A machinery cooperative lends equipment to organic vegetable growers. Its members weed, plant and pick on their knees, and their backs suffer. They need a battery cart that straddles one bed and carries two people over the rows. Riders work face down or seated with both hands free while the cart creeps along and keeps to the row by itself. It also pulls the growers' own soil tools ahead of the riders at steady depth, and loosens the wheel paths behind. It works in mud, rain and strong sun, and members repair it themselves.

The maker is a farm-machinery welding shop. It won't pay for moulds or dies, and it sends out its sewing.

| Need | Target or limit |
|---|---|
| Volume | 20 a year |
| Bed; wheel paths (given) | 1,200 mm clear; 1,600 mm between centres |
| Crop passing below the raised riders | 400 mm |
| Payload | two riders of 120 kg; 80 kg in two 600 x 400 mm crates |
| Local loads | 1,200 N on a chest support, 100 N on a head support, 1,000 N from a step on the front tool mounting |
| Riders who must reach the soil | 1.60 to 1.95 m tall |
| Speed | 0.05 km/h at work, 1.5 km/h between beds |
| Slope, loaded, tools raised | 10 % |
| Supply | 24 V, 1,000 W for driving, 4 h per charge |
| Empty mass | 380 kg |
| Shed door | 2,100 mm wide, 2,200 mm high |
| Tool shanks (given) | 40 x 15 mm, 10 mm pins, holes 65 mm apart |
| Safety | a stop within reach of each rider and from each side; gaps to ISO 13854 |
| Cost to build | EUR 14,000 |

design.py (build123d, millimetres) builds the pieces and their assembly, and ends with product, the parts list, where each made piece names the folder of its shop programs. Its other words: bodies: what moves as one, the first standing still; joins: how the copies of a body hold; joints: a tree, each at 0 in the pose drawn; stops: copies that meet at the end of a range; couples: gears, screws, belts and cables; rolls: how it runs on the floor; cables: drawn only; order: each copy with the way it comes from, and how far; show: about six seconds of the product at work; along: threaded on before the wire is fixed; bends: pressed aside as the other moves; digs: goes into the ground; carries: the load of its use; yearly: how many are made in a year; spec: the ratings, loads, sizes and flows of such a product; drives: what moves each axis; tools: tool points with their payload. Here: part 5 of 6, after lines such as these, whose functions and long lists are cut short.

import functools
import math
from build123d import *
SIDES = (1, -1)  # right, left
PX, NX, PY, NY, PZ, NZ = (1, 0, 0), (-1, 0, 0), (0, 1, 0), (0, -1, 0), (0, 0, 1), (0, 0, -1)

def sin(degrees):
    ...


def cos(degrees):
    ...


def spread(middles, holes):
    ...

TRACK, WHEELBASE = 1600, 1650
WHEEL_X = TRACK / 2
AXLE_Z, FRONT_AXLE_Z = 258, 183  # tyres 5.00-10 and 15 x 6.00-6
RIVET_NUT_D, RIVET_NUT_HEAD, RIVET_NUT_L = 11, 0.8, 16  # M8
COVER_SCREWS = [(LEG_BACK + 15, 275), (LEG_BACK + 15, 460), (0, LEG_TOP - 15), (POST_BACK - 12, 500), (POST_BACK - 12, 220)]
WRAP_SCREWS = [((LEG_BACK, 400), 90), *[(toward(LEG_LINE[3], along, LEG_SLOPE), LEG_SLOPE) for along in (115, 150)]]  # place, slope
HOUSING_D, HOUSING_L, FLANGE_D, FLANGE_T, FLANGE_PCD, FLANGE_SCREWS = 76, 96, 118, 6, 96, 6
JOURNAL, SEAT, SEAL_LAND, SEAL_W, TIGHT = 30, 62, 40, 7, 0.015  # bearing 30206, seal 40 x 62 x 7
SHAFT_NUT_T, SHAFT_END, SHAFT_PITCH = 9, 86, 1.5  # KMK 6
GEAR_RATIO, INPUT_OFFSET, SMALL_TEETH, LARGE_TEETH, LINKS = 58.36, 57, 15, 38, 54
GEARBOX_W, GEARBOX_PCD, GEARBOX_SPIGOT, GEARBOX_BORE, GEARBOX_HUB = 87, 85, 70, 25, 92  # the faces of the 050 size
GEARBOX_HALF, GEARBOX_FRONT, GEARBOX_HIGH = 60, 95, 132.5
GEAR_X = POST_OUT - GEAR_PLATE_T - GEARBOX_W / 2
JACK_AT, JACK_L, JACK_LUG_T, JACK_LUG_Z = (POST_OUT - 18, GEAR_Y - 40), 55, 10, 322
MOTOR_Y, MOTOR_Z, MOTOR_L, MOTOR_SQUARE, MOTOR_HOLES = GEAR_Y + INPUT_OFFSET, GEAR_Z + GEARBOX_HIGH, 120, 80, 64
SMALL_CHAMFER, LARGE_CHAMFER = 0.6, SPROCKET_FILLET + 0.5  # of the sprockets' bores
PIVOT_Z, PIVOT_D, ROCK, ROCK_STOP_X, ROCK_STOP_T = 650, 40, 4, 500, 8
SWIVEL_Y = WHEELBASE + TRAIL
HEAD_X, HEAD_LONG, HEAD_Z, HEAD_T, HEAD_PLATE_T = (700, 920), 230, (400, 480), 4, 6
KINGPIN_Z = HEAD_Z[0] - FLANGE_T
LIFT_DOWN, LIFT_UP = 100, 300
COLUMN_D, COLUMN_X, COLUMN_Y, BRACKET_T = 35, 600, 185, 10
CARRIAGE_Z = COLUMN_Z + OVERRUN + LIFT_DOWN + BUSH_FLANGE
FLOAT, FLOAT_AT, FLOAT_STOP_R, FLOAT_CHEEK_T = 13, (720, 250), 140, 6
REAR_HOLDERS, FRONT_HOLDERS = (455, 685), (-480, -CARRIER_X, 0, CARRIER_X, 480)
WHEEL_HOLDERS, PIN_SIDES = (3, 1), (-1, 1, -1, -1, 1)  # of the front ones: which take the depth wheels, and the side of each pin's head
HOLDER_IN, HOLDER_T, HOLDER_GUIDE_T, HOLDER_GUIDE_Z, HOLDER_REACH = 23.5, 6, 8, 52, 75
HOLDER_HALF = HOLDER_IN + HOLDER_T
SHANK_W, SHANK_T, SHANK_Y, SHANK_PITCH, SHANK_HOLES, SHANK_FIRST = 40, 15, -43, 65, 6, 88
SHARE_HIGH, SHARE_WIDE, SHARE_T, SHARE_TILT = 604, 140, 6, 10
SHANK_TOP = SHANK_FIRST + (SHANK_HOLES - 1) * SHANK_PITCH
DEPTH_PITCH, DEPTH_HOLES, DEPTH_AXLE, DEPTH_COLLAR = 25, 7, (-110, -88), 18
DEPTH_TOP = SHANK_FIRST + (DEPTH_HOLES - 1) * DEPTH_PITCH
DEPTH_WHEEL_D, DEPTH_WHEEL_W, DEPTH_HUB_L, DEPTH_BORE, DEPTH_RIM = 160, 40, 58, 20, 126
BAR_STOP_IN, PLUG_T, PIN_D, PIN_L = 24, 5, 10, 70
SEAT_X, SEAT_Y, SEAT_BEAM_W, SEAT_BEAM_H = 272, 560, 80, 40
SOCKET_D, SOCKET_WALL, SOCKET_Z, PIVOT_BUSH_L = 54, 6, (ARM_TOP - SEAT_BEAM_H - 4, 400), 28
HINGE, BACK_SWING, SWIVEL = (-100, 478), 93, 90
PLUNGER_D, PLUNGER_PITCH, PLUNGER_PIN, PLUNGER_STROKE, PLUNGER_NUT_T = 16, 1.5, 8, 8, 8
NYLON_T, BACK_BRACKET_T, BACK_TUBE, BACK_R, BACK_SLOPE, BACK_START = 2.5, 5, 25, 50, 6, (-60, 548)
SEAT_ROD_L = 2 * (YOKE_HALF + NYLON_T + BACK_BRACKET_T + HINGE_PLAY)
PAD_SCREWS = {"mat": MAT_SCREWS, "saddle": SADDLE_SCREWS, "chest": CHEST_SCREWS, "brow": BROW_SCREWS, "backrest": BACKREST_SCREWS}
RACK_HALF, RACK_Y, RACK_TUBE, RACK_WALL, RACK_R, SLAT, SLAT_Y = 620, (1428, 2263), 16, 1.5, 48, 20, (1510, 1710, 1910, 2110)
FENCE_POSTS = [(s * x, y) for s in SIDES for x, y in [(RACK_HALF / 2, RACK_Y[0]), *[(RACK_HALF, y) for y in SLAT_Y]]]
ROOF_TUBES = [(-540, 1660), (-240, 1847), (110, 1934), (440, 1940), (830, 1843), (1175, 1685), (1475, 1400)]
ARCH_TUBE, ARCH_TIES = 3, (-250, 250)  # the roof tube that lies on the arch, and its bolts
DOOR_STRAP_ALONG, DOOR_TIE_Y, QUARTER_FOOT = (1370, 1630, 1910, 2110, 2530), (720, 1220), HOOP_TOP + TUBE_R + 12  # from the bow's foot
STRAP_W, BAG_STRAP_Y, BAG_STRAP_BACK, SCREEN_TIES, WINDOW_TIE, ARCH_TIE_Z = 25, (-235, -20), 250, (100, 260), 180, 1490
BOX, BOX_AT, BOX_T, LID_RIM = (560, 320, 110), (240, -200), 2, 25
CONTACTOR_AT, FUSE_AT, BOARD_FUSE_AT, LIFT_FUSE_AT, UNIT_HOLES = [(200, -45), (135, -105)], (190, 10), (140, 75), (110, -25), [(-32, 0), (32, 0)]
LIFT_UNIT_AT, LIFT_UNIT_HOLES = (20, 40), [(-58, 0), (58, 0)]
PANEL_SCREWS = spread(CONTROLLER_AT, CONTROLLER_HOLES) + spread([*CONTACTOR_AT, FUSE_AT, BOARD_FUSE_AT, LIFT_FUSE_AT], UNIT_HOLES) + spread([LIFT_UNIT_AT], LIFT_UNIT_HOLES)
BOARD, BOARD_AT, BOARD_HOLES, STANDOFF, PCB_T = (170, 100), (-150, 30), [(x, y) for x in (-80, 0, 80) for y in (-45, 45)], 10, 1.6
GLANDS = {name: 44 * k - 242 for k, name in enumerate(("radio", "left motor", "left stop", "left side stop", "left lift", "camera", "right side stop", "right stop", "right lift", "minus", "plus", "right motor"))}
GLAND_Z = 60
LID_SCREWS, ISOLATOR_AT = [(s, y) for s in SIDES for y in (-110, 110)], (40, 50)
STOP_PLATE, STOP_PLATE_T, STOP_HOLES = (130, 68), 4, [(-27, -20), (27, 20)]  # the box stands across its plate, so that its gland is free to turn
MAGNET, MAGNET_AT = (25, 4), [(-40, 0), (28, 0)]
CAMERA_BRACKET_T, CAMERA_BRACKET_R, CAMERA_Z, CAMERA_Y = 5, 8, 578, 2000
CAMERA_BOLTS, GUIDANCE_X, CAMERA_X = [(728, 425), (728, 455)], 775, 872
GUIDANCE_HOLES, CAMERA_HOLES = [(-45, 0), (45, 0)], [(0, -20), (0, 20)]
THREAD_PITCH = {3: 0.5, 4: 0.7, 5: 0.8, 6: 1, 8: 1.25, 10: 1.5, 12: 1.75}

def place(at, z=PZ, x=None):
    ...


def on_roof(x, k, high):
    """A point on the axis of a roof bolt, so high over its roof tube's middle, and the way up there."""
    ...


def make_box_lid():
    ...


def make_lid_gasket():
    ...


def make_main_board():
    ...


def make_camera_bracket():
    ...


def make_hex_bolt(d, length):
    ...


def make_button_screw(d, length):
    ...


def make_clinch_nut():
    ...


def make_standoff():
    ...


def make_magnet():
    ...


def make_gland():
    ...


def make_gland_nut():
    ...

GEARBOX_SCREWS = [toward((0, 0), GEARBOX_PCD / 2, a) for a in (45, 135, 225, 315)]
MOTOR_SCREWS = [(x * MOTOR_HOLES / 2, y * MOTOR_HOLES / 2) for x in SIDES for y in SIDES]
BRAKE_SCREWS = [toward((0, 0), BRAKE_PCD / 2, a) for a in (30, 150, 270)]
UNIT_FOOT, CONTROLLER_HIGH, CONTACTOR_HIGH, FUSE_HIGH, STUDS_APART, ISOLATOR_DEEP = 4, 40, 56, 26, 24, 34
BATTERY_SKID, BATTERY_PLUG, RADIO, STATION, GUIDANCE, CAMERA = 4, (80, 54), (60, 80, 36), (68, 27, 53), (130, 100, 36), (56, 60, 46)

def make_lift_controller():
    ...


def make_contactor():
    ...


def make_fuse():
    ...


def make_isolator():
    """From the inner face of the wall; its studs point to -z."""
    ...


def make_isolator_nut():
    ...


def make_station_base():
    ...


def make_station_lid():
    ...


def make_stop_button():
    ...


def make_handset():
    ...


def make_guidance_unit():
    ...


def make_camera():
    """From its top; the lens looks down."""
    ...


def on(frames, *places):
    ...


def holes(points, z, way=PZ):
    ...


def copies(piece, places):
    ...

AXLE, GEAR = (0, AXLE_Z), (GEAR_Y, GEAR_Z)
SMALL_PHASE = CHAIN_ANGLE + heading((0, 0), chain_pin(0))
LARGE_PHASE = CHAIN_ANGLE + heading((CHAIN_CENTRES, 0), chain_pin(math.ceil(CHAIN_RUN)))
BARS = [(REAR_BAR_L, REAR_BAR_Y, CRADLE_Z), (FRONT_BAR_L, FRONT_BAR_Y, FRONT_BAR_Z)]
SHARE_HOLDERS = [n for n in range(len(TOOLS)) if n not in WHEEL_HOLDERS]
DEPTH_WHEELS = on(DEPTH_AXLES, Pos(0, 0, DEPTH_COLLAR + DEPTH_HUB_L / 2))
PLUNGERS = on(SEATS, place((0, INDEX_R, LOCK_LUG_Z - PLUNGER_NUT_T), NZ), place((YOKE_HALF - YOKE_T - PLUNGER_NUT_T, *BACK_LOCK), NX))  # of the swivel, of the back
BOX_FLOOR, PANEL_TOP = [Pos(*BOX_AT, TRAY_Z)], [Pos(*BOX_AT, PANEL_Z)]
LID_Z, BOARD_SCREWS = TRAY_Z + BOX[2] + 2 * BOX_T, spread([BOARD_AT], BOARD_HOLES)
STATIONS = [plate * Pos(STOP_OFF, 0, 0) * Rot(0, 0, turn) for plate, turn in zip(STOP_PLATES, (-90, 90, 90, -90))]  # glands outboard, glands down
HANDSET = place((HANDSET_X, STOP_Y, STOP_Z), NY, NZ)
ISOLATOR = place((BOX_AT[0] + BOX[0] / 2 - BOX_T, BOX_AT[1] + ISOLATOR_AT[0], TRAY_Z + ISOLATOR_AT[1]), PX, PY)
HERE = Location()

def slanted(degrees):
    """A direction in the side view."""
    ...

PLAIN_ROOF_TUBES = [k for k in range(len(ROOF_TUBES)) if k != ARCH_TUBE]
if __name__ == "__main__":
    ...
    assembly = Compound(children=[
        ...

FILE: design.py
        *copies(make_lift_controller(), on(PANEL_TOP, Pos(*LIFT_UNIT_AT, 0))),  # Lift controller
        *copies(make_contactor(), on(PANEL_TOP, *holes(CONTACTOR_AT, 0))),  # Contactor
        *copies(make_fuse(), on(PANEL_TOP, Pos(*FUSE_AT, 0))),  # Main fuse
        *copies(make_fuse(), on(PANEL_TOP, Pos(*BOARD_FUSE_AT, 0))),  # Board fuse
        *copies(make_fuse(), on(PANEL_TOP, Pos(*LIFT_FUSE_AT, 0))),  # Lift fuse
        *copies(make_button_screw(4, 10), on(PANEL_TOP, *holes(PANEL_SCREWS, UNIT_FOOT))),  # Foot screw
        *copies(make_standoff(), on(PANEL_TOP, *holes(BOARD_SCREWS, 0))),  # Standoff
        *copies(make_main_board(), on(PANEL_TOP, Pos(*BOARD_AT, STANDOFF))),  # Main board
        *copies(make_button_screw(3, 6), on(PANEL_TOP, *holes(BOARD_SCREWS, STANDOFF + PCB_T))),  # Board screw
        ISOLATOR * make_isolator(),  # Isolator-1
        ISOLATOR * Pos(0, 0, BOX_T) * make_isolator_nut(),  # Isolator nut-1
        *copies(make_gland(), on(BOX_FLOOR, *[place((x, BOX[1] / 2, GLAND_Z), PY, PX) for x in GLANDS.values()]) + on(STATIONS, place((-STATION[0] / 2, 0, STATION[1] / 2), NX, PY))),  # Cable gland
        *copies(make_gland_nut(), on(BOX_FLOOR, *[place((x, BOX[1] / 2 - BOX_T, GLAND_Z), NY, PX) for x in GLANDS.values()])),  # Gland nut
        *copies(make_clinch_nut(), on(BOX_FLOOR, *[place((s * (BOX[0] / 2 - BOX_T), y, BOX[2] - 12), (-s, 0, 0)) for s, y in LID_SCREWS])),  # Clinch nut
        *copies(make_lid_gasket(), on(BOX_FLOOR, Pos(0, 0, BOX[2] + BOX_T))),  # Lid gasket
        place((*BOX_AT, LID_Z), NZ, PX) * make_box_lid(),  # Box lid-1
        *copies(make_button_screw(4, 8), on(BOX_FLOOR, *[place((s * (BOX[0] / 2 + BOX_T + 0.2), y, BOX[2] - 12), (s, 0, 0)) for s, y in LID_SCREWS])),  # Lid screw
        *copies(make_station_base(), STATIONS),  # Stop station base
        *copies(make_station_lid(), STATIONS),  # Stop station lid
        *copies(make_stop_button(), STATIONS),  # Stop button
        *copies(make_button_screw(4, 8), on(STATIONS, *holes(STOP_HOLES, 2.5))),  # Station screw
        HANDSET * make_handset(),  # Handset-1
        *copies(make_magnet(), on([HANDSET], *holes(MAGNET_AT, 0))),  # Handset magnet
        HERE * make_camera_bracket(),  # Camera bracket-1
        *copies(make_hex_bolt(6, 16), [place((x, SWIVEL_Y + HEAD_LONG / 2 + CAMERA_BRACKET_T, z), PY) for x, z in CAMERA_BOLTS]),  # Bracket bolt
        Pos(GUIDANCE_X, CAMERA_Y, CAMERA_Z) * make_guidance_unit(),  # Guidance unit-1
        place((CAMERA_X, CAMERA_Y, CAMERA_Z - CAMERA_BRACKET_T), NZ, PX) * make_camera(),  # Camera-1
        *copies(make_button_screw(4, 12), holes(spread([(GUIDANCE_X, CAMERA_Y)], GUIDANCE_HOLES), CAMERA_Z - CAMERA_BRACKET_T, NZ) + holes(spread([(CAMERA_X, CAMERA_Y)], CAMERA_HOLES), CAMERA_Z)),  # Camera screw
    ])


# The product

HANDS = [(0, 1, "right", "Right"), (1, -1, "left", "Left")]
S235, S355, C45, ALLOY, ALUMINIUM = "mild steel S235", "structural steel S355", "steel C45", "alloy steel 42CrMo4", "aluminium 5052-H32"
GREY, BLACK, WHITE, VIOLET, YELLOW = "#b9b7b0 paint", "#1c1c1e plastic", "#f1f1ee plastic", "#3d2c96 plastic", "#dcd51e plastic"
PAD_KINDS = {"Mat": "#2b3f9e plastic", "Saddle": YELLOW, "Brow": YELLOW, "Backrest": YELLOW, "Bolster": YELLOW}
MOTOR, GEARBOX = "brushless motor 24 V 500 W 3000 rpm, frame 80, with Hall sensors and rear shaft", "helical-hypoid gearbox size 050, ratio 58.36, 200 N m, hollow shaft 25"
BRAKE, ENCODER = "spring-applied brake 2 N m, 24 V, bore 10, 76 x 32", "magnetic ring encoder 5 V with its reader, ring 20.4, bore 8, 8192 steps"
ACTUATOR, TAPER_BEARING = "electric linear actuator 24 V, 6000 N, 5 mm/s, stroke 400, with end switches and two Hall sensors", "taper roller bearing 30206, 30 x 62 x 17.25"
REAR_WHEEL, FRONT_WHEEL = "wheel 5.00-10, lug tyre on a steel rim, four holes on 115", "wheel 15 x 6.00-6, ribbed tyre on a steel rim, hub for two 6204"
STOP_STATION, PLUNGER = "emergency stop button in its box 68 x 68, 40 mm head, 2 NC", "spring index plunger M16 x 1.5, pin 8, stroke 8"
DEPTH_WHEEL, BUSH_PLASTIC = "solid rubber wheel 160 x 40 on a PP centre, hub 58 with a plain bore of 20, 135 kg", ("filled pa6 with solid lubricant", "dark grey plastic")


def made(material, finish, *names, **words):
    return {name: {"folder": name.lower().replace(" ", "_"), "material": material, "finish": finish, **words} for name in names}


def handed(*names):
    return [f"{hand} {name}" for name in names for *_, hand in HANDS]


def standard(size, *names):
    return {name: {"bought": size} for name in names}


def bought(name, material, finish, grams, threads=(), **words):
    return {"bought": name, "material": material, "finish": finish, "grams": grams, **({"threads": list(threads)} if threads else {}), **words}


def thread(d, start, way, length, male=False, pitch=None):
    return {"male": male, "d": d, "pitch": pitch or THREAD_PITCH[d], "from": list(start), "to": list(Vector(start) + Vector(way) * length)}


def of(piece, k=0, count=1):
    """The names of a piece's copies: the k-th lot of so many."""
    return [f"{piece}-{k * count + n + 1}" for n in range(count)]


def lot(k, *pieces):
    """The k-th lot of each piece; a piece is its name, or its name and how many a lot has."""
    return [name for piece in pieces for name in (of(piece, k) if isinstance(piece, str) else of(piece[0], k, piece[1]))]


def joined(how, k, base, *pieces):
    return [[name, base if base[-1].isdigit() else of(base, k)[0], how] for name in lot(k, *pieces)]


def put(way, travel, k, *pieces):
    return {"put": lot(k, *pieces), "from": list(way), "travel": travel}


def built(name, way, travel, *steps):
    """Built on the bench, then brought in."""
    return [{"group": name, "steps": list(steps)}, {"put": ["@" + name], "from": list(way), "travel": travel}]


def first(k, *pieces):
    return {"put": lot(k, *pieces)}


def hinge(name, on_body, at, axis, **words):
    return {"name": name, "type": "hinge", "on": on_body, "moves": name, "at": list(at), "axis": list(axis), **words}


def slide(name, on_body, at, axis, low, high, **words):
    return {**hinge(name, on_body, at, axis, **words), "type": "slide", "range": [low, high]}


# Screws through the canopy's aluminium tubes and the actuators' forks are pins: their lock nuts are only snug.
pieces = {
    **made(S355, GREY, "Post", "Top beam", "Nose", "Arch", "Axle arch", "Arm", "Seat beam", "Mat beam", "Rear toolbar", "Front toolbar", "Pod beam", "Yoke beam", "Carriage tube", "Pivot sleeve",
           "Leg plate", "Column bracket", "Top bracket", "Jack lug", "Actuator lug", "Rod lug", "Carriage plate", "Nose plate", "Rock stop", "Axle plate", "Head plate", "Fork top", "Fork cheek", "Back bracket",
           "Cradle stay", "Arm boss", "Float cheek", "Bar gusset", "Holder cheek", "Holder guide", "Holder fork", "Back frame", "Yoke", "Seat socket", "Seat spigot", "Lock lug", "Index disc", "Rack slat",
           *handed("high rail", "low rail", "cradle tube")),
    **made(S235, GREY, "Post collar", "Arch ring", "Leg front", "Cover tab", "Side plate", "Rear tie", "Front tie", "Bag hoop top", "Bag hoop side", "Bag hoop foot", "Crate loop", "Pod hoop", "Hoop brace",
           "Pod plate", "Pod tube", "Bow lug", "Bow socket", "Stop plate", "Chain guard band", "Chain guard face", "Scraper",
           "Nose sleeve", "Head gusset", "Rack spine", "Rack cheek", "Rack loop", "Rack fence", "Fence post", "Fence bar", *handed("leg wrap", "guard tube", "caster head")),
    **made(S355, "zinc steel", "Bearing housing", "Hub", "Hub spacer", "End washer", "Front axle pin", "Shank", "Gear plate", "Column collar", "Depth leg", "Depth axle"),
    **made(ALLOY, "steel", "Pivot pin", "Kingpin"),
    **made(S235, "zinc steel", "Wheel spacer", "Bearing spacer"),
    **made(ALLOY, "blackened steel", "Axle"),
    **made(C45, "blackened steel", "Stub shaft"),
    **made(C45, "zinc steel", "Float pin", "Seat rod"),
    **made(C45, "chrome", "Column"),
    **made("wear steel 450 HB", "dark grey paint", "Share"),
    **made("acetal (POM)", "white plastic", "Lift bush"),
    **made(ALUMINIUM, GREY, "Leg cover"),
    **made(ALUMINIUM, "aluminium", "Encoder plate", "Tray", "Battery pan", "Control box", "Box lid", "Mounting panel", "Bow"),
    **made("aluminium 6063-T6", "aluminium", "Roof tube", "Ridge tube"),
    **made(S355, "black paint", "Camera bracket"),
    **made("foam", "black rubber", "Lid gasket"),
    **made("FR4", "green plastic", "Main board"),
    **made("plywood", "plywood", *[f"{kind.title()} board" for kind in PAD_SCREWS]),
    **made("foam", "grey plastic", "Chest foam", *[f"{kind} foam" for kind in PAD_KINDS]),
    **{name: words for kind, finish in PAD_KINDS.items() for name, words in made("fabric", finish, f"{kind} cover", f"{kind} side").items()},
    **made("fabric", WHITE, "Roof", "Door", "Door hem", "Window tape", "Pod flap", "Bag pocket"),
    **made("fabric", "#9c9c98 plastic", "Valance", "Rear screen", "Window hem", "Canopy tie", "Window tie", "Arch tie", "Foot tie"),
    **made("fabric", VIOLET, "Pod cover", "Post sleeve", "Lift cover", "Lift cover side", "Bag back", *handed("bag gusset", "bag front")),
    **made("fabric", YELLOW, "Door band", "Chest cover", "Chest border", "Chest lining"),
    **made("fabric", BLACK, "Strap", "Bag strap", "Roll strap", "Bolster strap"),
    **made("PVC", "clear", "Quarter window", "Rear pane", "Windscreen", "Door pane", flexible=True),  # soft window film, cut by knife
    **standard("ISO4017 M6x16", "Bracket bolt"),
    **standard("ISO4017 M8x12", "Scraper bolt"),
    **standard("ISO4017 M8x20", "Clamp screw", "Arch bolt", "Collar screw"),
    **standard("ISO4017 M8x55", "Jack screw"),
    **standard("ISO4017 M8x80", "Rack bolt"),
    **standard("ISO4017 M10x40", "Actuator bolt"),
    **standard("ISO4017 M12x16", "Wheel bolt"),
    **standard("ISO4017 M12x25", "Axle bolt"),
    **standard("ISO4017 M12x30", "End bolt", "Column bolt", "Depth bolt"),
    **standard("ISO7380 M3x6", "Board screw"),
    **standard("ISO7380 M4x8", "Station screw", "Lid screw"),
    **standard("ISO7380 M4x10", "Foot screw"),
    **standard("ISO7380 M4x12", "Camera screw"),
    **standard("ISO7380 M5x8", "Bush screw", "Leg screw"),
    **standard("ISO7380 M5x16", "Unit screw"),
    **standard("ISO7380 M5x25", "Panel screw"),
    **standard("ISO7380 M5x30", "Guard screw"),
    **standard("ISO7380 M6x10", "Cover screw"),
    **standard("ISO7380 M6x45", "Bow screw"),
    **standard("ISO7380 M6x60", "Roof screw"),
    **standard("ISO4017 M6x75", "Ridge screw"),
    **standard("ISO7380 M8x12", "Pin screw"),
    **standard("ISO7380 M8x16", "Gearbox screw"),
    **standard("ISO4762 M3x10", "Reader screw"),
    **standard("ISO4762 M4x45", "Brake screw"),
    **standard("ISO4762 M5x16", "Motor screw"),
    **standard("ISO4762 M8x12", "Plate screw"),
    **standard("ISO10642 M6x16", "Share screw", "Housing screw"),
    **standard("ISO4026 M3x4", "Ring screw"),
    **standard("TAPPING 4.2x9.5", "Bar stop screw"),
    **standard("TAPPING 4.8x9.5", "Cloth screw"),
    **standard("TAPPING 4.8x13", "Mat screw", "Tray screw"),
    **standard("TAPPING 4.8x16", "Saddle screw"),
    **standard("TAPPING 4.8x35", "Pad screw"),
    **standard("ISO7040 M5", "Unit nut"),
    **standard("ISO7040 M6", "Bow nut", "Roof nut"),
    **standard("ISO7040 M8", "Rack nut"),
    **standard("ISO7040 M10", "Actuator nut"),
    **standard("ISO4032 M8", "Jack nut"),
    **standard("ISO7089 M8", "Plate washer", "Collar washer"),
    **standard("CLINCH M4", "Clinch nut"),
    **standard("MAGNET 25x4", "Handset magnet"),
    **standard("BEARING 6204", "Wheel bearing outer", "Wheel bearing inner"),
    "Bearing cup": bought(TAPER_BEARING, "bearing steel 100Cr6", "ground steel", 76),
    "Bearing cone": bought(TAPER_BEARING, "bearing steel 100Cr6", "ground steel", 154),
    "Shaft seal": bought("rotary shaft seal 40 x 62 x 7, type AS, nbr", "rubber", "black rubber", 27),
    "End cap": bought("sealing end cap 62 x 8, steel in nbr", "rubber", "black rubber", 25),
    "Shaft nut": bought("shaft lock nut KMK 6 with locking insert, M30 x 1.5", "steel", "steel", 55, [thread(JOURNAL, (0, 0, 0), PZ, SHAFT_NUT_T, pitch=SHAFT_PITCH)]),
    "Sprocket key": bought("parallel key DIN6885 A 8 x 7 x 36, steel C45", C45, "bright steel", 15),
    "Stub key": bought("parallel key DIN6885 A 8 x 7 x 100, steel C45", C45, "bright steel", 43),
    "Circlip": bought("shaft circlip DIN 471 25 x 1.2, groove 23.9 x 1.3", "spring steel", "blackened spring steel", 2, flexible=True),
    "Hub circlip": bought("shaft circlip DIN 471 30 x 1.5, groove 28.6 x 1.6", "spring steel", "blackened spring steel", 3.2, flexible=True),
    "Spigot circlip": bought("shaft circlip DIN 471 40 x 1.75, groove 37.5 x 1.85", "spring steel", "blackened spring steel", 6, flexible=True),
    "Hub bush": bought("wrapped composite bush 30 x 34 x 20", "mild steel strip with sintered bronze and PTFE lining", "tin-plated steel", 30),
    "V-ring": bought("V-ring seal VA 70, nbr", "rubber", "black rubber", 7),
    "Column wiper": bought("rod wiper 35 x 45 x 5, nbr", "rubber", "black rubber", 4),
    "Small sprocket": bought("sprocket 08B-1, 15 teeth, short hub 45 x 22, bore 25 H7, keyway 8", C45, "steel", 251),
    "Large sprocket": bought(f"sprocket 08B-1, 38 teeth, bore 30, keyway 8, bore chamfered {LARGE_CHAMFER:g} on the toothed side", C45, "steel", 1750),
    "Chain": bought("roller chain 08B-1, 54 links with a connecting link", "steel", "grey steel", 480),
    "Guard spacer": bought("aluminium round spacer M5 x 21, plain, outside 10", "aluminium", "aluminium", 4),
    "Gearbox case": bought(GEARBOX, "aluminium", "#3c5a8c paint", 2000, [thread(8, (s * GEARBOX_W / 2, y, z), (-s, 0, 0), 13) for s in SIDES for y, z in GEARBOX_SCREWS]
                           + [thread(5, (x, INPUT_OFFSET + y, GEARBOX_HIGH), NZ, 12) for x, y in MOTOR_SCREWS]),
    "Gearbox output": bought(GEARBOX, "case-hardening steel 16MnCr5", "steel", 1300),
    "Gearbox input": bought(GEARBOX, "case-hardening steel 16MnCr5", "steel", 800),
    "Motor stator": bought(MOTOR, "steel and copper in aluminium", "black paint", 2100, [thread(4, (x, y, MOTOR_L), NZ, 13) for x, y in BRAKE_SCREWS]),
    "Motor rotor": bought(MOTOR, "steel", "steel", 900),
    "Brake body": bought(BRAKE, S235, "zinc steel", 597),
    "Brake disc": bought(BRAKE, "steel hub, aluminium disc with linings", "black linings", 53),

    "Encoder ring": bought(ENCODER, S235, "black magnetic rim on steel", 29, [thread(3, (7.5, 0, 14), NX, 3.5)]),
    "Encoder reader": bought(ENCODER, "zinc", "zinc", 32),
    "Rear rim": bought(REAR_WHEEL, "steel", "#ece8d8 paint", 3300),
    "Rear tyre": bought(REAR_WHEEL, "rubber", "#2e2a26 rubber", 4900),
    "Tyre valve": bought(REAR_WHEEL, "rubber", "black rubber", 8),
    "Front rim": bought(FRONT_WHEEL, "steel", "#b5321f paint", 1700),
    "Front tyre": bought(FRONT_WHEEL, "rubber", "black rubber", 2400),
    **dict.fromkeys(("Pivot bush", "Socket bush"), bought("flanged plain bush 40 x 44 x 30, flange 52, plastic", *BUSH_PLASTIC, 14)),
    "Float bush": bought("flanged plain bush 14 x 16 x 12, flange 22, plastic", *BUSH_PLASTIC, 1.1),
    "Depth wheel": bought(DEPTH_WHEEL, "pp", "black plastic", 244),
    "Depth tread": bought(DEPTH_WHEEL, "rubber", "black rubber", 370),
    "Actuator housing": bought(ACTUATOR, "aluminium and zinc", "aluminium", 1776),
    "Actuator rod": bought(ACTUATOR, "stainless steel", "chrome", 1004),
    "Plunger body": bought(PLUNGER, "steel", "zinc steel", 24, [thread(PLUNGER_D, (0, 0, 0), NZ, 12, True, PLUNGER_PITCH)]),
    "Plunger pin": bought(PLUNGER, "hardened steel, knob of pa6", "black plastic", 22),
    "Plunger nut": bought("thin hex nut M16x1.5, 24 across flats, 8 high, bare for welding", S235, GREY, 18, [thread(PLUNGER_D, (0, 0, 0), NZ, PLUNGER_NUT_T, pitch=PLUNGER_PITCH)]),
    "Rivet nut": bought("blind rivet nut M8, small head, knurled, for an 11 mm hole", "steel", "zinc steel", 5, [thread(8, (0, 0, RIVET_NUT_HEAD), NZ, RIVET_NUT_HEAD + RIVET_NUT_L)]),
    "Clevis pin": bought("clevis pin ISO2341 B 10 x 70, 3.2 mm cross hole, zinc-plated", "free-cutting steel", "zinc steel", 50),
    "R-clip": bought("R-clip DIN11024, wire 2.5, on a 10 mm pin, zinc-plated", "spring steel", "zinc steel", 4, flexible=True),
    "Drive pin": bought("clevis pin ISO2341 B 12 x 70, 3.2 mm cross hole, zinc-plated", "free-cutting steel", "zinc steel", 71),
    "Drive pin clip": bought("R-clip DIN11024, wire 2.5, on a 12 mm pin, zinc-plated", "spring steel", "zinc steel", 4, flexible=True),
    "Pin washer": bought("large washer ISO7093 M8, 24 x 2, zinc steel", "steel", "zinc steel", 6.2),
    "Hinge washer": bought("nylon washer 14.5 x 28 x 2.5", "pa6", "white plastic", 1),
    "Bar plug": bought("plug for tube 80 x 40", "polyethylene", "#8f8f8b plastic", 18),
    "Box plug": bought("plug for tube 60 x 40 x 2", "polyethylene", "#8f8f8b plastic", 14),
    "Round plug": bought("plug for tube dia. 42.4 x 2.6", "polyethylene", "#8f8f8b plastic", 9),
    "Carrier plug": bought("plug for tube dia. 42.4 x 4", "polyethylene", "#8f8f8b plastic", 9),
    "Back plug": bought("plug for tube dia. 25 x 2", "polyethylene", BLACK, 4),
    "Roof plug": bought("plug for tube dia. 22 x 2", "polyethylene", BLACK, 2),
    "Slat plug": bought("plug for tube 20 x 20 x 2", "polyethylene", "#8f8f8b plastic", 3),
    "Flap zip": bought("coil zip, 1260 long", "fabric", YELLOW, 25),
    "Pocket zip": bought("coil zip, 560 long", "fabric", YELLOW, 12),
    "Tray grommet": bought("push-in rubber grommet, hole 20, bore 15, panel 2", "rubber", "black rubber", 2, flexible=True),
    "Rail grommet": bought("push-in rubber cable bush, hole 20, bore 16", "rubber", "black rubber", 2, flexible=True),
    "Battery": bought("lithium-ion battery 25.2 V 75 Ah, 1890 Wh, 100 A, in an IP65 case, with protection board, thermistor and keyed plug", "ABS", "#303236 plastic", 8000),
    "Battery strap": bought("webbing strap 40 with cam buckle", "fabric", BLACK, 90, flexible=True),
    "Radio receiver": bought("radio receiver 868 MHz, 24 V 1 W, RS-485", "ABS", "dark grey plastic", 140),
    "Handset": bought("radio handset with display, rechargeable", "ABS", "dark grey plastic", 260),
    "Panel spacer": bought("round spacer M5 x 5, bore 5.3, outside 10, aluminium", "aluminium", "aluminium", 1),
    "Motor controller": bought("brushless motor controller 24 V, 30 A rated, 40 A peak, RS-485, with encoder input and brake output", "aluminium", "#202022 paint", 520),
    "Lift controller": bought("synchronising controller for two actuators 24 V, 2 x 10 A, with Hall inputs, current cut-off and RS-485", "aluminium", "#202022 paint", 330),
    "Contactor": bought("contactor 150 A dc, coil 24 V 6 W", "pa6", "black plastic", 330),
    "Main fuse": bought("bolt-down fuse 100 A in its holder", "pa6", "black plastic", 70),
    "Lift fuse": bought("fuse 15 A in its bolt-down holder", "pa6", "black plastic", 60),
    "Board fuse": bought("fuse 5 A in its bolt-down holder", "pa6", "black plastic", 60),
    "Standoff": bought("brass hexagon standoff M3 x 10, male-female", "brass", "brass", 2, [thread(3, (0, 0, 0), NZ, 6, True), thread(3, (0, 0, STANDOFF), NZ, 6)]),
    "Isolator": bought("battery isolator switch 250 A with key, for a 22 mm hole", "pa6", "red plastic", 110, [thread(22, (0, 0, 0), PZ, 12, True, 1)]),
    "Isolator nut": bought("hex lock nut M22x1, 26 across flats, 2.5 high", "brass", "nickel", 5, [thread(22, (0, 0, 0), PZ, 2.5, pitch=1)]),
    **dict.fromkeys(("Cable gland", "Leg gland"), bought("cable gland M20 x 1.5, cable 6 to 13 mm, nylon, IP68", "pa6", "light grey", 13, [thread(20, (0, 0, 0), NZ, 8, True, 1.5)])),
    **dict.fromkeys(("Gland nut", "Leg gland nut"), bought("hex lock nut M20x1.5, 24 across flats, 3 high", "brass", "nickel", 5, [thread(20, (0, 0, 0), PZ, 3, pitch=1.5)])),
    "Stop station base": bought(STOP_STATION, "ABS", "grey plastic", 71, [thread(20, (-STATION[0] / 2, 0, STATION[1] / 2), PX, 2.5, pitch=1.5)]),
    "Stop station lid": bought(STOP_STATION, "ABS", "yellow plastic", 54),
    "Stop button": bought(STOP_STATION, "pa6", "red plastic", 14),
    "Guidance unit": bought("row guidance processor 24 V 5 W, RS-485, sealed", "ABS", "#d9b83a plastic", 380, [thread(4, (x, y, 0), PZ, 8) for x, y in GUIDANCE_HOLES]),
    "Camera": bought("colour camera 5 V 1 W, sealed", "aluminium", "black paint", 190, [thread(4, (x, y, 0), PZ, 8) for x, y in CAMERA_HOLES]),
}

bodies, joins, joints, stops, couples, drives = {"frame": []}, [], [], [], [], []
chassis, running_gear, cradle, carrier, hinges, casters, seats, side_cloth, ties = [], [], [], [], [], [], [], [], []
CHEST_PAD = ["Chest lining", "Chest board", "Chest foam", "Chest border", "Chest cover"]


def pad(kind):
    return [f"{kind} board"] * (kind.lower() in PAD_SCREWS) + [f"{kind} foam", f"{kind} cover", (f"{kind} side", 2)]


def upholstered(kind, k, way, right=PX):
    """The foam is glued to its board; the cover's panel is wrapped round both and closed underneath, and its ends are sewn in."""
    core, *others = pad(kind)[:-1]
    joins.extend(joined("glue", k, core, *others) + joined("sew", k, f"{kind} cover", (f"{kind} side", 2)))
    steps = [first(k, core), *[put(way, 100, k, foam) for foam in others[:-1]], {"put": of(f"{kind} cover", k), "in_place": "wound"}]
    return built(f"{kind.lower()} pad {k + 1}", way, 120, *steps, put(right, 20, 2 * k, f"{kind} side"), put(-Vector(right), 20, 2 * k + 1, f"{kind} side"))


def cartridge(k, out):
    inward = -Vector(out)
    joins.extend(joined("press", k, "Bearing housing", ("Bearing cup", 2), "Shaft seal", "End cap"))
    return built(f"cartridge {k + 1}", out, 120, first(k, "Bearing housing"), put(out, 40, 2 * k, "Bearing cup", "Bearing cone"), put(out, 20, k, "Shaft seal"),
                 put(inward, 50, 2 * k + 1, "Bearing cup", "Bearing cone")) + [put(out, 30, k, ("Housing screw", FLANGE_SCREWS))]


def pin_end(way, k, count=1):
    """The large washer and the screw on the end of a pin."""
    return [put(way, 10, k, ("Pin washer", count)), put(way, 20, k, ("Pin screw", count))]


def tie_on(tube, cloth, names):
    joins.extend([name, other, how] for name in names for other, how in ((tube, "tie"), (cloth, "sew")))
    ties.append({"put": names, "in_place": "tied"})


bodies["cradle"] = lot(0, "Seat beam", "Rear toolbar", ("Mat beam", 2), ("Bar plug", 2), ("Bar stop screw", 2))
bodies["carrier"] = lot(0, "Front toolbar") + lot(1, ("Bar plug", 2), ("Bar stop screw", 2))
bodies["front axle"] = lot(0, ("Axle arch", 2), ("Axle plate", 2), "Pivot sleeve", ("Pivot bush", 2), ("Head gusset", 2), "Camera bracket", ("Bracket bolt", 2), "Guidance unit", "Camera", ("Camera screw", 4))
CAMERA_TABS = of("Cover tab", len(COVER_SCREWS), 2)  # the last two, inside the right caster head
bodies["front axle"] += CAMERA_TABS
joins += [[tab, "Right caster head-1", "weld"] for tab in CAMERA_TABS] + joined("weld", 0, "Nose-1", ("Nose sleeve", 2)) + joined("crimp", 0, "Arch-1", ("Rivet nut", 4)) + joined("weld", 0, "Arch-1", ("Arch ring", 2))
joints += [
    slide("lift", "frame", (COLUMN_X, COLUMN_Y, CARRIAGE_Z), PZ, -LIFT_DOWN, LIFT_UP) | {"moves": "cradle"},
    hinge("front axle", "frame", (0, SWIVEL_Y, PIVOT_Z), PY, range=[-ROCK, ROCK], holds_by="load"),  # the ground rocks it
]
stops += [{"joint": "lift", "at": at, "between": lot(0, "Actuator rod", "Actuator housing")} for at in (-LIFT_DOWN, LIFT_UP)]
drives.append({"joint": "lift", "by": lot(0, "Actuator housing", "Actuator rod"), "rated": 2 * 6000, "peak": 2 * 6000, "speed": 5, "brake": True})

for k, s, side, hand in HANDS:
    out, inward, keyway_out = (s, 0, 0), (-s, 0, 0), Vector(slanted(LARGE_PHASE))
    wrap, high_rail, low_rail, guard, head, cradle_tube, gusset, bag = (f"{hand} {name}" for name in ("leg wrap", "high rail", "low rail", "guard tube", "caster head", "cradle tube", "bag gusset", "bag front"))
    wheel, pinion, rotor, caster, front_wheel, seat, back = (f"{side} {name}" for name in ("wheel", "pinion", "rotor", "caster", "front wheel", "seat", "back"))

    # chassis, MIG welded in a jig
    joins += joined("weld", k, "Post", "Post collar", "Leg plate", "Column bracket", "Top bracket", "Pod plate", "Pod hoop", "Hoop brace", "Bag hoop top")
    joins += joined("weld", 0, of("Post", k)[0], "Top beam") + joined("weld", k, "Top beam-1", "Actuator lug")
    joins += joined("weld", 0, of("Pod plate", k)[0], ("Pod tube", 2), ("Pod beam", 2)) + joined("weld", k, "Pod hoop", "Pod plate", "Hoop brace", "Bow lug")
    joins += joined("weld", 0, of("Leg plate", k)[0], wrap, high_rail, low_rail) + joined("weld", k, "Leg plate", "Bag hoop foot", "Jack lug") + joined("weld", k, "Bag hoop side", "Bag hoop top", "Bag hoop foot")
    joins += joined("weld", k, wrap + "-1", "Leg front") + [[tab, wrap + "-1" if n < 3 else of("Leg front", k)[0], "weld"] for n, tab in enumerate(of("Cover tab", k, len(COVER_SCREWS)))]
    joins += joined("weld", 0, "Nose-1", high_rail, low_rail) + joined("weld", 0, guard + "-1", high_rail, low_rail) + joined("weld", k, guard + "-1", "Bag hoop side") + joined("weld", 2 + k, of("Bag hoop side", k)[0], "Stop plate")
    joins += joined("weld", k, high_rail + "-1", "Side plate", "Rear tie", "Front tie", "Crate loop", "Stop plate") + joined("weld", k, low_rail + "-1", "Side plate", "Rear tie", "Front tie", "Bow socket", "Rock stop")
    joins += joined("weld", k, "Nose-1", "Nose plate") + joined("weld", k, "Pivot pin-1", "Nose plate")
    chassis += [
        put(out, 30, k, "Leg plate"), put(inward, 130, k, "Jack lug"), put(inward, 100, 0, wrap), put(inward, 60, k, "Leg front"), put(inward, 30, k, ("Cover tab", len(COVER_SCREWS))), put(PY, 80, k, "Column bracket", "Top bracket"),
        put(NY, 80, k, "Pod hoop"), put((0, -1, 1), 80, k, "Hoop brace"), put(PZ, 40, k, "Bow lug"), put(PY, 60, k, "Bag hoop top"), put(PY, 60, k, "Bag hoop side"), put(PY, 60, k, "Bag hoop foot"), put(PY, 30, 2 + k, "Stop plate"),
        put(out, 120, 0, high_rail, low_rail), put(PY, 120, 0, guard), put(out, 30, k, "Side plate", "Rear tie", "Front tie"), put(inward, 40, k, "Crate loop"), put(PZ, 50, k, "Bow socket"), put(NZ, 60, k, "Rock stop"),
    ]

    # wheel drive: the chain is set from inside the leg, with the wheel and the guard on
    bodies[wheel] = lot(k, "Axle", ("Bearing cone", 2), "Shaft nut", "Sprocket key", "Large sprocket", "V-ring", "Hub spacer", "Hub", ("Hub bush", 2), "Hub circlip", "Drive pin", "Drive pin clip",
                        "Rear rim", "Rear tyre", "Tyre valve", ("Wheel bolt", 4))
    bodies[pinion] = lot(k, "Gearbox output", "Stub shaft", "Stub key", "Circlip", "Small sprocket")
    bodies[rotor] = lot(k, "Gearbox input", "Motor rotor", "Brake disc", "Encoder ring", "Ring screw")
    joints += [hinge(wheel, "frame", (s * WHEEL_X, *AXLE), PX), hinge(pinion, "frame", (s * GEAR_X, *GEAR), PX), hinge(rotor, "frame", (s * GEAR_X, MOTOR_Y, MOTOR_Z), PZ)]
    couples += [{"follows": pinion, "drive": wheel, "between": lot(k, "Small sprocket", "Large sprocket"), "belt": of("Chain", k)[0]},
                {"follows": rotor, "drive": pinion, "ratio": GEAR_RATIO, "between": lot(k, "Gearbox input", "Gearbox output"), "unit": True}]
    drives.append({"joint": wheel, "by": lot(k, "Motor stator", "Motor rotor"), "rated": 206, "peak": 335, "speed": 122, "brake": True})  # 1.6 N m, or 2.6 at 40 A, x 147.8; gearbox 90 %, chain 97 %
    joins += joined("press", k, "Axle", ("Bearing cone", 2), "Sprocket key") + joined("press", k, "Stub shaft", "Stub key") + joined("weld", k, "Chain guard face", "Chain guard band")
    joins += joined("press", k, "Hub", ("Hub bush", 2)) + joined("press", k, "Large sprocket", "V-ring") + joined("clamp", k, "Drive pin", "Drive pin clip")
    joins += joined("snap", k, "Tray-1", ("Tray grommet", 2)) + joined("press", k, high_rail + "-1", "Rail grommet") + joined("press", 2 + k, of("Leg plate", k)[0], "Rail grommet")
    running_gear += [
        *cartridge(k, out),
        *built(f"{side} axle", out, 120, first(k, "Axle"), put(keyway_out, 15, k, "Sprocket key")),
        put(inward, 70, k, "Shaft nut"), put(inward, 50, k, "End cap"),
        *built(f"{side} gearmotor", inward, 130, first(k, "Gearbox case", "Gearbox output", "Gearbox input"), put(out, 20, k, "Gear plate"), put(out, 25, k, ("Gearbox screw", 4)),
               put(PZ, 50, k, "Motor stator", "Motor rotor"), put(PZ, 130, k, ("Motor screw", 4)),
               put(PZ, 70, k, "Brake body", "Brake disc"), put(PZ, 30, k, "Encoder plate"), put(PZ, 50, k, ("Brake screw", 3)), put(PZ, 30, k, "Encoder ring", "Encoder reader"), put(PX, 10, k, "Ring screw"), put(PZ, 25, k, ("Reader screw", 2))),
        put(inward, 110, k, ("Plate washer", 4)), put(inward, 120, k, ("Plate screw", 4)), put(inward, 100, k, "Jack nut"), {"put": of("Jack screw", k), "path": [[0, 0, -JACK_L], [-s * 120, 0, 0]]},
        *built(f"{side} stub shaft", inward, 130, first(k, "Stub shaft"), put(slanted(SMALL_PHASE), 15, k, "Stub key")),
        put(out, 50, k, "Small sprocket"), put(out, 15, k, "Circlip"), put(out, 190, k, "Large sprocket"), {"put": of("Chain", k), "in_place": "threaded"}, put(out, 40, k, ("Guard spacer", 3)),
        *built(f"{side} chain guard", out, 190, first(k, "Chain guard face"), put(inward, 40, k, "Chain guard band")),
        put(out, 40, k, ("Guard screw", 3)), put(out, 170, k, "V-ring"), put(out, 150, k, "Hub spacer"),
        *built(f"{side} hub", out, 100, first(k, "Hub"), put(inward, 70, 2 * k + 1, "Hub bush"), put(inward, 30, 2 * k, "Hub bush")), put(out, 15, k, "Hub circlip"),
        put(PZ, 20, k, "Leg gland"), {"put": of("Leg gland nut", k), "path": [[0, 0, -15], [-s * 120, 0, 0]]}, put(inward, 30, k, "Leg cover"), put(inward, 20, k, ("Cover screw", len(COVER_SCREWS))),
        *[put(slanted(slope + 90), 15, 3 * k + n, "Leg screw") for n, (_, slope) in enumerate(WRAP_SCREWS)], put(out, 15, 3 + k, ("Leg screw", 2)),
        put(out, 120, k, "Rear rim", "Rear tyre", "Tyre valve"), put(out, 30, k, ("Wheel bolt", 4)),
        {"put": of("Drive pin", k), "path": [list(keyway_out * (PIN_L + 2)), [s * 40, 0, 0]]}, put(keyway_out.cross(Vector(out)), 40, k, "Drive pin clip"),
    ]

    # caster
    bodies["front axle"] += lot(0, head) + lot(k, "Head plate") + lot(2 + k, "Bearing housing", ("Housing screw", FLANGE_SCREWS), ("Bearing cup", 2), "Shaft seal", "End cap")
    bodies[caster] = lot(2 + k, ("Bearing cone", 2), "Shaft nut") + lot(k, "Kingpin", "Fork top", ("Fork cheek", 2), "Scraper", ("Scraper bolt", 2), "Front axle pin", "Bearing spacer", ("Wheel spacer", 2), ("Wheel bearing inner", 2), ("Axle bolt", 2))
    bodies[front_wheel] = lot(k, "Front rim", "Front tyre", ("Wheel bearing outer", 2))
    joints += [hinge(caster, "front axle", (s * WHEEL_X, SWIVEL_Y, KINGPIN_Z), PZ), hinge(front_wheel, caster, (s * WHEEL_X, WHEELBASE, FRONT_AXLE_Z), PX)]
    stops.append({"joint": "front axle", "at": s * ROCK, "between": ["Axle arch-2", *of("Rock stop", k)]})
    joins += joined("weld", 0, head + "-1", ("Axle arch", 2)) + joined("weld", k, head + "-1", "Head plate", "Head gusset") + joined("weld", 0, of("Head gusset", k)[0], ("Axle arch", 2))
    joins += joined("weld", k, "Axle plate", "Axle arch") + joined("weld", k, "Pivot sleeve-1", "Axle plate")
    joins += joined("press", k, "Pivot sleeve-1", "Pivot bush") + joined("weld", k, "Fork top", "Kingpin", ("Fork cheek", 2))
    joins += joined("press", 2 + k, of("Kingpin", k)[0], ("Bearing cone", 2)) + joined("press", k, "Front rim", ("Wheel bearing outer", 2))
    casters += [
        *cartridge(2 + k, NZ),
        *built(f"{side} fork", NZ, 130, first(k, "Fork top"), put(PZ, 30, k, "Kingpin"), put(PX, 30, 2 * k, "Fork cheek"), put(NX, 30, 2 * k + 1, "Fork cheek"), put(PZ, 40, k, "Scraper"), put(PZ, 20, k, ("Scraper bolt", 2))),
        put(PZ, 30, 2 + k, "Shaft nut"), put(PZ, 20, 2 + k, "End cap"),
        *built(f"{side} front wheel", NZ, 250, first(k, "Front rim", "Front tyre"), put(PX, 40, 2 * k, "Wheel bearing outer", "Wheel bearing inner"), put(NX, 130, k, "Bearing spacer"),
               put(NX, 40, 2 * k + 1, "Wheel bearing outer", "Wheel bearing inner"), put(PX, 200, k, "Front axle pin"), put(PX, 50, 2 * k, "Wheel spacer"), put(NX, 50, 2 * k + 1, "Wheel spacer")),
        put(PX, 35, 2 * k, "Axle bolt"), put(NX, 35, 2 * k + 1, "Axle bolt"),
    ]

    # cradle
    bodies["cradle"] += lot(k, "Carriage tube", ("Lift bush", 2), ("Column wiper", 2), ("Bush screw", 2), "Carriage plate", "Arm", "Cradle stay", "Box plug", ("Round plug", 2), "Seat socket", ("Socket bush", 2), "Lock lug",
                            "Rod lug", "Actuator rod", ("Arm boss", 2), ("Float bush", 4), *pad("Mat"), ("Mat screw", 4), *pad("Bolster"), ("Bolster strap", 2))
    bodies["cradle"] += lot(2 * k + 1, "Actuator bolt", "Actuator nut", "Float pin", ("Pin washer", 2), ("Pin screw", 2))
    joins += joined("weld", 0, of("Arm", k)[0], "Seat beam", ("Mat beam", 2), "Rear toolbar") + joined("weld", k, "Arm", "Carriage plate", "Rod lug", "Cradle stay", ("Arm boss", 2))
    joins += joined("weld", k, "Carriage plate", "Carriage tube", "Cradle stay") + joined("weld", k, "Seat beam-1", "Seat socket") + joined("weld", k, "Seat socket", "Lock lug")
    joins += joined("press", k, "Carriage tube", ("Lift bush", 2)) + joined("press", k, "Arm", "Box plug") + joined("press", k, "Cradle stay", ("Round plug", 2)) + joined("press", 4 + k, guard + "-1", "Round plug")
    joins += joined("press", k, "Seat socket", ("Socket bush", 2)) + joined("press", k, ("Rear toolbar-1", "Front toolbar-1")[k], ("Bar plug", 2))
    for n in (2 * k, 2 * k + 1):
        joins += joined("press", n, "Lift bush", "Column wiper") + joined("press", n, "Arm boss", ("Float bush", 2))
    cradle += [put(out, 60, k, "Arm"), put(out, 50, k, ("Arm boss", 2)), put(PZ, 40, k, "Rod lug"), put(PZ, 60, k, "Cradle stay"), put(out, 30, k, "Carriage plate"), put(out, 40, k, "Carriage tube"),
               put(PZ, 60, k, "Seat socket"), put(PZ, 20, k, "Lock lug"), put(NZ, 20, 2 * k, "Plunger nut")]

    # front carrier
    bodies["carrier"] += lot(0, cradle_tube) + lot(k, ("Float cheek", 2), ("Bar gusset", 2), "Carrier plug") + lot(2 * k, "Float pin", ("Pin washer", 2), ("Pin screw", 2))
    joins += joined("weld", k, cradle_tube + "-1", ("Float cheek", 2), ("Bar gusset", 2)) + joined("press", k, cradle_tube + "-1", "Carrier plug")
    joins += joined("weld", 0, "Front toolbar-1", cradle_tube) + joined("weld", k, "Front toolbar-1", ("Bar gusset", 2))
    carrier += [put(NY, 60, 0, cradle_tube), put(PX, 20, 2 * k, "Float cheek", "Bar gusset"), put(NX, 20, 2 * k + 1, "Float cheek", "Bar gusset"), put(NY, 30, k, "Carrier plug")]
    hinges += [put(inward, 70, k, ("Float pin", 2)), *[step for n in range(4) for step in pin_end((PX, NX)[n % 2], 4 * k + n)]]

    # seat
    bodies[seat] = lot(k, "Seat spigot", "Index disc", "Spigot circlip", "Yoke beam", "Yoke", ("Seat rod", 2), ("Hinge washer", 4), *pad("Saddle"), ("Saddle screw", 4)) + lot(2 + k, ("Pin washer", 4), ("Pin screw", 4))
    bodies[back] = lot(k, ("Back bracket", 2), "Back frame", ("Back plug", 2), *CHEST_PAD, *pad("Brow"), *pad("Backrest"), ("Pad screw", 8))
    swivel_lock, back_lock = f"{side} swivel lock", f"{side} back lock"
    joints += [hinge(seat, "cradle", (s * SEAT_X, SEAT_Y, SOCKET_Z[1]), PZ, after={back_lock: PLUNGER_STROKE, back: BACK_SWING, swivel_lock: PLUNGER_STROKE}, holds_by=of("Plunger pin", 2 * k) + of("Index disc", k)),
               hinge(back, seat, (s * SEAT_X, SEAT_Y + HINGE[0], HINGE[1]), PX, range=[0, BACK_SWING], after={back_lock: PLUNGER_STROKE}, holds_by=of("Plunger pin", 2 * k + 1) + of("Back bracket", 2 * k + 1))]
    for n, lock, base, wall, way in ((2 * k, swivel_lock, "cradle", "Lock lug", NZ), (2 * k + 1, back_lock, seat, "Yoke", NX)):
        bodies[base] += lot(n, "Plunger nut", "Plunger body")
        bodies[lock] = of("Plunger pin", n)
        joints.append(slide(lock, base, PLUNGERS[n].position, way, 0, PLUNGER_STROKE, holds_by=lot(n, "Plunger body", "Plunger pin")))  # by its own spring
        stops += [{"joint": lock, "at": end, "between": lot(n, "Plunger pin", "Plunger body")} for end in (0, PLUNGER_STROKE)]
        joins += joined("weld", n, of(wall, k)[0], "Plunger nut")
    stops += [{"joint": back, "at": at, "between": of("Back bracket", 2 * k) + of("Seat rod", 2 * k + 1)} for at in (0, BACK_SWING)]
    joins += joined("weld", k, "Yoke beam", "Seat spigot", "Yoke") + joined("weld", k, "Seat spigot", "Index disc") + joined("weld", k, "Back frame", ("Back bracket", 2)) + joined("press", k, "Back frame", ("Back plug", 2))
    joins += joined("sew", k, "Mat cover", ("Bolster strap", 2)) + joined("sew", k, "Bolster cover", ("Bolster strap", 2))
    joins += joined("glue", k, "Chest board", "Chest foam", "Chest lining") + joined("sew", k, "Chest border", "Chest cover", "Chest lining")
    back_up, pad_screws = Vector(slanted(BACK_SLOPE + 90)), of("Pad screw", k, 8)
    seats += [
        *upholstered("Mat", k, PZ), put(NZ, 60, k, ("Mat screw", 4)), put((0, -1, 1), 30, k, ("Bolster strap", 2)), *upholstered("Bolster", k, PZ),
        *built(f"{side} seat", PZ, 200, first(k, "Yoke"), put(NX, 20, 2 * k + 1, "Plunger nut"), put(NZ, 60, k, "Yoke beam"), put(NZ, 60, k, "Seat spigot"), put(NZ, 200, k, "Index disc"),
               *upholstered("Saddle", k, PZ), put(NZ, 25, k, ("Saddle screw", 4)),
               *built(f"{side} back", PZ, 220, first(k, "Back frame"), put(NX, 30, 2 * k, "Back bracket"), put(PX, 30, 2 * k + 1, "Back bracket"), put(-Vector(slanted(BACK_SLOPE)), 30, k, ("Back plug", 2)),
                      *built(f"chest pad {k + 1}", back_up, 120, first(k, CHEST_PAD[0]), *[put(back_up, 100, k, layer) for layer in CHEST_PAD[1:]]), *upholstered("Brow", k, back_up),
                      {"put": pad_screws[:6], "from": list(-back_up), "travel": 45}, *upholstered("Backrest", k, -back_up, NX), {"put": pad_screws[6:], "from": list(back_up), "travel": 45}),
               put(NZ, 120, k, ("Hinge washer", 4)), put(PX, SEAT_ROD_L + 20, k, ("Seat rod", 2)), *pin_end(PX, 4 + 2 * k, 2), *pin_end(NX, 5 + 2 * k, 2), put(NX, 30, 2 * k + 1, "Plunger body", "Plunger pin")),
        put(NZ, 20, k, "Spigot circlip"), put(NZ, 30, 2 * k, "Plunger body", "Plunger pin"),
    ]

    # bag, lift cover and side windows
    joins += joined("sew", k, "Roof-1", "Valance") + joined("sew", k, "Quarter window", "Valance", "Window tape", "Window hem") + joined("sew", k, "Rear screen-1", ("Roll strap", 2)) + joined("sew", k, "Roof-1", ("Roll strap", 2))
    joins += joined("sew", k, gusset + "-1", "Bag back") + joined("sew", 0, gusset + "-1", bag) + joined("sew", k, "Lift cover", "Post sleeve", ("Lift cover side", 2))
    joins += joined("sew", k, bag + "-1", "Bag pocket", "Pocket zip") + joined("sew", k, "Bag pocket", "Pocket zip")  # the pocket is sewn on three sides; its zip closes the fourth
    side_cloth += [
        *built(f"{side} lift cover", PY, 150, first(k, "Lift cover"), put(out, 20, 2 * k, "Lift cover side"), put(inward, 20, 2 * k + 1, "Lift cover side")),
        put(out, 30, k, "Valance"), put(out, 30, k, "Quarter window"), put(out, 30, k, "Window tape"), put(out, 30, k, "Window hem"),
        *built(f"{side} bag", out, 150, first(k, "Bag back"), put(out, 30, 0, gusset), put(out, 30, 0, bag), put(out, 30, k, "Bag pocket"), put(out, 30, k, "Pocket zip")),
    ]
    bow, window, canopy_ties = of("Bow", k)[0], of("Quarter window", k)[0], of("Canopy tie", k, len(SCREEN_TIES) + 1)
    tie_on(bow, "Rear pane-1", canopy_ties[:-1])
    tie_on(bow, "Windscreen-1", canopy_ties[-1:])
    tie_on(bow, window, of("Window tie", k))
    tie_on("Arch-1", window, of("Arch tie", k))
    tie_on(of("Pod hoop", k)[0], of("Bag back", k)[0], of("Bag strap", k, len(BAG_STRAP_Y) + 1))

# The door hangs from the bow by its straps; with its two foot ties undone it is lifted aside.
tie_on("Bow-1", "Door-1", of("Strap", 0, len(DOOR_STRAP_ALONG)))
tie_on("Right high rail-1", "Door pane-1", of("Foot tie", 0, len(DOOR_TIE_Y)))

# Tool holders slide along their bars until they meet a neighbour, or the screw at the bar's end.
holders, tools, tools_down = [[], []], [], {"lift": -LIFT_DOWN}
PIN_DRAWN = PIN_L - HOLDER_HALF + SHANK_T  # clear of the shank
TREAD_REACH = SHANK_T / 2 + DEPTH_COLLAR + (DEPTH_HUB_L + DEPTH_WHEEL_W) / 2


def neighbours(front, n, s):
    """How near a holder comes to the next one on that side, and the two pieces that meet."""
    k = front * len(REAR_HOLDERS) + n
    if not front:
        return 2 * HOLDER_HALF, of("Holder cheek", 2 * k + (s < 0)) + of("Holder cheek", 2 * (k + s) + (s > 0))
    if PIN_SIDES[n] == -s == -PIN_SIDES[n + s] and FRONT_HOLDERS[n] * FRONT_HOLDERS[n + s]:
        return 2 * (PIN_L - HOLDER_HALF), of("Clevis pin", n) + of("Clevis pin", n + s)
    wheel, middle, way = (n, k + s, -s) if n in WHEEL_HOLDERS else (n + s, k, s)
    return TREAD_REACH + HOLDER_HALF, of("Depth tread", WHEEL_HOLDERS.index(wheel)) + of("Holder cheek", 2 * middle + (way > 0))


for front, (bar, base, places) in enumerate((("Rear toolbar-1", "cradle", REAR_HOLDERS), ("Front toolbar-1", "carrier", FRONT_HOLDERS))):
    length, y, z = BARS[front]
    for n, x in enumerate(places):
        k = front * len(REAR_HOLDERS) + n
        holder, cheeks, ends = f"holder {k + 1}", of("Holder cheek", k, 2)[:: 1 - 2 * front], []  # the right cheek first
        for side, s in enumerate(SIDES):
            if 0 <= n + s < len(places):
                apart, between = neighbours(front, n, s)
                at = places[n + s] - s * apart
            else:
                at, between = s * (length / 2 - BAR_STOP_IN - 4 - HOLDER_HALF), [cheeks[side], of("Bar stop screw", front, 2)[side]]
            ends.append(at - x)
            stops.append({"joint": holder, "at": at - x, "between": between})
        bodies[holder] = cheeks + lot(k, "Holder guide", "Holder fork", "Clamp screw")
        joints.append(slide(holder, base, (x, y, z), PX, *ends[::-1], holds_by=[*of("Clamp screw", k), bar]))
        joins += [[guide, cheek, "weld"] for guide in lot(k, "Holder guide", "Holder fork") for cheek in cheeks]
        holders[front] += built(holder, PX, length / 2 - x + 40, {"put": cheeks[1:]}, put(PX, 30, k, "Holder guide", "Holder fork"), {"put": cheeks[:1], "from": list(PX), "travel": 30})
        holders[front].append(put(PZ, 30, k, "Clamp screw"))
        if not front:
            continue
        pin, clip, at, head = f"pin {n + 1}", f"clip {n + 1}", (x, y - SHANK_Y, z), (PIN_SIDES[n], 0, 0)
        if n in WHEEL_HOLDERS:
            m, s, side, _ = HANDS[WHEEL_HOLDERS.index(n)]
            tool, stem, top, wheel = f"{side} depth leg", of("Depth leg", m), DEPTH_TOP, f"{side} depth wheel"
            bodies[tool], bodies[wheel] = stem + lot(m, "Depth axle", "Depth bolt") + lot(16 + m, "Pin washer", "Pin screw"), lot(m, "Depth wheel", "Depth tread")
            steps = [put((-s, 0, 0), 20, m, "Depth axle"), put((s, 0, 0), 40, m, "Depth bolt"), put((-s, 0, 0), 70, m, "Depth wheel", "Depth tread"), *pin_end((-s, 0, 0), 16 + m)]
        else:
            m, under = SHARE_HOLDERS.index(n), (0, -sin(SHARE_TILT), -cos(SHARE_TILT))
            tool, stem, top = f"share {m + 1}", of("Shank", m), SHANK_TOP
            bodies[tool] = stem + lot(m, "Share", ("Share screw", 2))
            steps = [put(under, 20, m, "Share"), put(under, 25, m, ("Share screw", 2))]
            tools_down |= {clip: 30, pin: PIN_DRAWN, tool: top - SHANK_FIRST}
        bodies[pin], bodies[clip] = of("Clevis pin", n), of("R-clip", n)
        joints += [slide(clip, holder, at, PY, 0, 30, comes_out=True, holds_by=lot(n, "R-clip", "Clevis pin")), slide(pin, holder, at, head, 0, PIN_DRAWN, comes_out=True, after={clip: 30}, holds_by=lot(n, "R-clip", "Clevis pin")),
                   slide(tool, holder, at, NZ, 0, top - SHANK_FIRST, after={"lift": LIFT_UP, clip: 30, pin: PIN_DRAWN}, comes_out=True, holds_by=bodies[pin] + stem)]
        if n in WHEEL_HOLDERS:
            joints.append(hinge(wheel, tool, DEPTH_WHEELS[m].position, PX))
        stops.append({"joint": pin, "at": 0, "between": [*bodies[pin], cheeks[PIN_SIDES[n] < 0]]})
        drop = top - HOLDER_GUIDE_Z + HOLDER_GUIDE_T  # with the lift raised, a tool goes into the fork from the front, and up through the guide
        tools += [{"group": tool, "steps": [{"put": stem}, *steps]}, {"put": ["@" + tool], "path": [[0, 0, -drop], [0, 120, 0]]}, put(head, 75, n, "Clevis pin"), put(PY, 30, n, "R-clip")]

# The carrier floats furthest with the lift down and the shares pinned by their top holes.
joints.insert(1, hinge("float", "cradle", (0, *FLOAT_AT), PX, range=[0, FLOAT], after=tools_down, holds_by="load") | {"moves": "carrier"})
stops += [{"joint": "float", "at": at, "between": ["Float cheek-1", "Float pin-2"]} for at in (0, FLOAT)]

joins += [["Stop plate-5", "Right high rail-1", "weld"], ["Lid gasket-1", "Box lid-1", "glue"]]
joins += joined("glue", 0, "Handset-1", ("Handset magnet", 2)) + joined("magnet", 0, "Stop plate-5", ("Handset magnet", 2))
joins += joined("press", 0, "Control box-1", ("Clinch nut", len(LID_SCREWS)))
joins += joined("weld", 0, "Rack spine-1", ("Rack cheek", 2), ("Rack slat", len(SLAT_Y))) + joined("weld", 0, "Rack loop-1", ("Rack slat", len(SLAT_Y)), "Rack fence", ("Fence post", len(FENCE_POSTS)))
joins += joined("weld", 0, "Rack fence-1", ("Fence post", len(FENCE_POSTS)), "Fence bar") + joined("press", 1, "Rack spine-1", ("Box plug", 2))
joins += [[plug, slat, "press"] for plug, slat in zip(of("Slat plug", 0, 2 * len(SLAT_Y)), 2 * of("Rack slat", 0, len(SLAT_Y)))]
roof_tubes = of("Roof tube", 0, len(PLAIN_ROOF_TUBES))
roof_tubes.insert(ARCH_TUBE, "Ridge tube-1")
joins += [[plug, tube, "press"] for plug, tube in zip(of("Roof plug", 0, 2 * len(roof_tubes)), 2 * roof_tubes)]
joins += joined("sew", 0, "Roof-1", "Rear screen", "Windscreen") + joined("sew", 0, "Rear screen-1", "Rear pane") + joined("sew", 0, "Door-1", "Door pane", "Door band", "Door hem")
joins += joined("sew", 0, "Pod cover-1", "Pod flap", "Flap zip") + joined("sew", 0, "Pod flap-1", "Flap zip")  # the flap is sewn along its foot; its zip holds its top


def roof_steps():
    """Roof tubes on the bows, the cloth over them, and a screw through all three at each crossing."""
    ups = [on_roof(0, k, 0)[1] for k in range(len(ROOF_TUBES))]
    steps = [put(ups[k], 30, n, "Roof tube") for n, k in enumerate(PLAIN_ROOF_TUBES)] + [put(ups[ARCH_TUBE], 30, 0, "Ridge tube")]
    steps += [*each_side(PX, 20, ("Roof plug", len(ups))), put(PZ, 600, 0, "Roof")]
    for k, up in enumerate(ups):
        steps += [put(up, 70, k, ("Roof screw", 2)), put(-Vector(up), 15, k, ("Roof nut", 2))]
    return steps + [put(ups[ARCH_TUBE], 85, 0, ("Ridge screw", 2)), put(-Vector(ups[ARCH_TUBE]), 15, len(ups), ("Roof nut", 2))]


def each_side(way, travel, *pieces):
    """One step on the right, and its mirror image on the left."""
    return [put((s * way[0], *way[1:]), travel, k, *pieces) for k, s, *_ in HANDS]


def from_both_ends(piece, count, ways, travel):
    """Copies that come by turns from two sides."""
    return [{"put": of(piece, 0, count)[n::2], "from": list(way), "travel": travel} for n, way in enumerate(ways)]


def bar_ends(k):
    return [put(PX, 30, 2 * k, "Bar plug"), put(NX, 30, 2 * k + 1, "Bar plug"), put(PZ, 20, k, ("Bar stop screw", 2))]


# Frames are welded and coated whole before anything is bolted on, and the textiles are sewn flat before they are hung; here each piece comes in where it belongs
order = [
    first(0, ("Post", 2)), put(PZ, 80, 0, "Top beam"), put(NZ, 40, 0, ("Actuator lug", 2)), put(PZ, 30, 0, ("Post collar", 2)), *each_side(NX, 30, "Pod plate"), put(NY, 600, 0, ("Pod beam", 2), ("Pod tube", 2)),
    *chassis, put(PZ, 150, 0, "Nose"), put(PX, 70, 0, ("Nose sleeve", 2)), *built("pivot", PY, 300, first(0, "Pivot pin"), put(PY, 160, 1, "Nose plate")), put(NY, 30, 0, "Nose plate"),
    {"put": ["Stop plate-1", "Stop plate-2", "Stop plate-5"], "from": list(NY), "travel": 30},
    *running_gear,
    {"group": "cradle", "steps": [
        first(0, "Seat beam", ("Mat beam", 2)), *cradle, put(NY, 60, 0, "Rear toolbar"), *from_both_ends("Lift bush", 4, (NZ, PZ), 70), *from_both_ends("Column wiper", 4, (NZ, PZ), 15), put(PY, 15, 0, ("Bush screw", 4)),
        *from_both_ends("Socket bush", 4, (NZ, PZ), 40), *from_both_ends("Float bush", 8, (PX, NX), 20), put(PY, 30, 0, ("Box plug", 2)), *from_both_ends("Round plug", 4, (PZ, PY), 30), *holders[0], *bar_ends(0)]},
    {"put": ["@cradle"], "path": [[0, 100, 0], [0, 0, -1000]]},
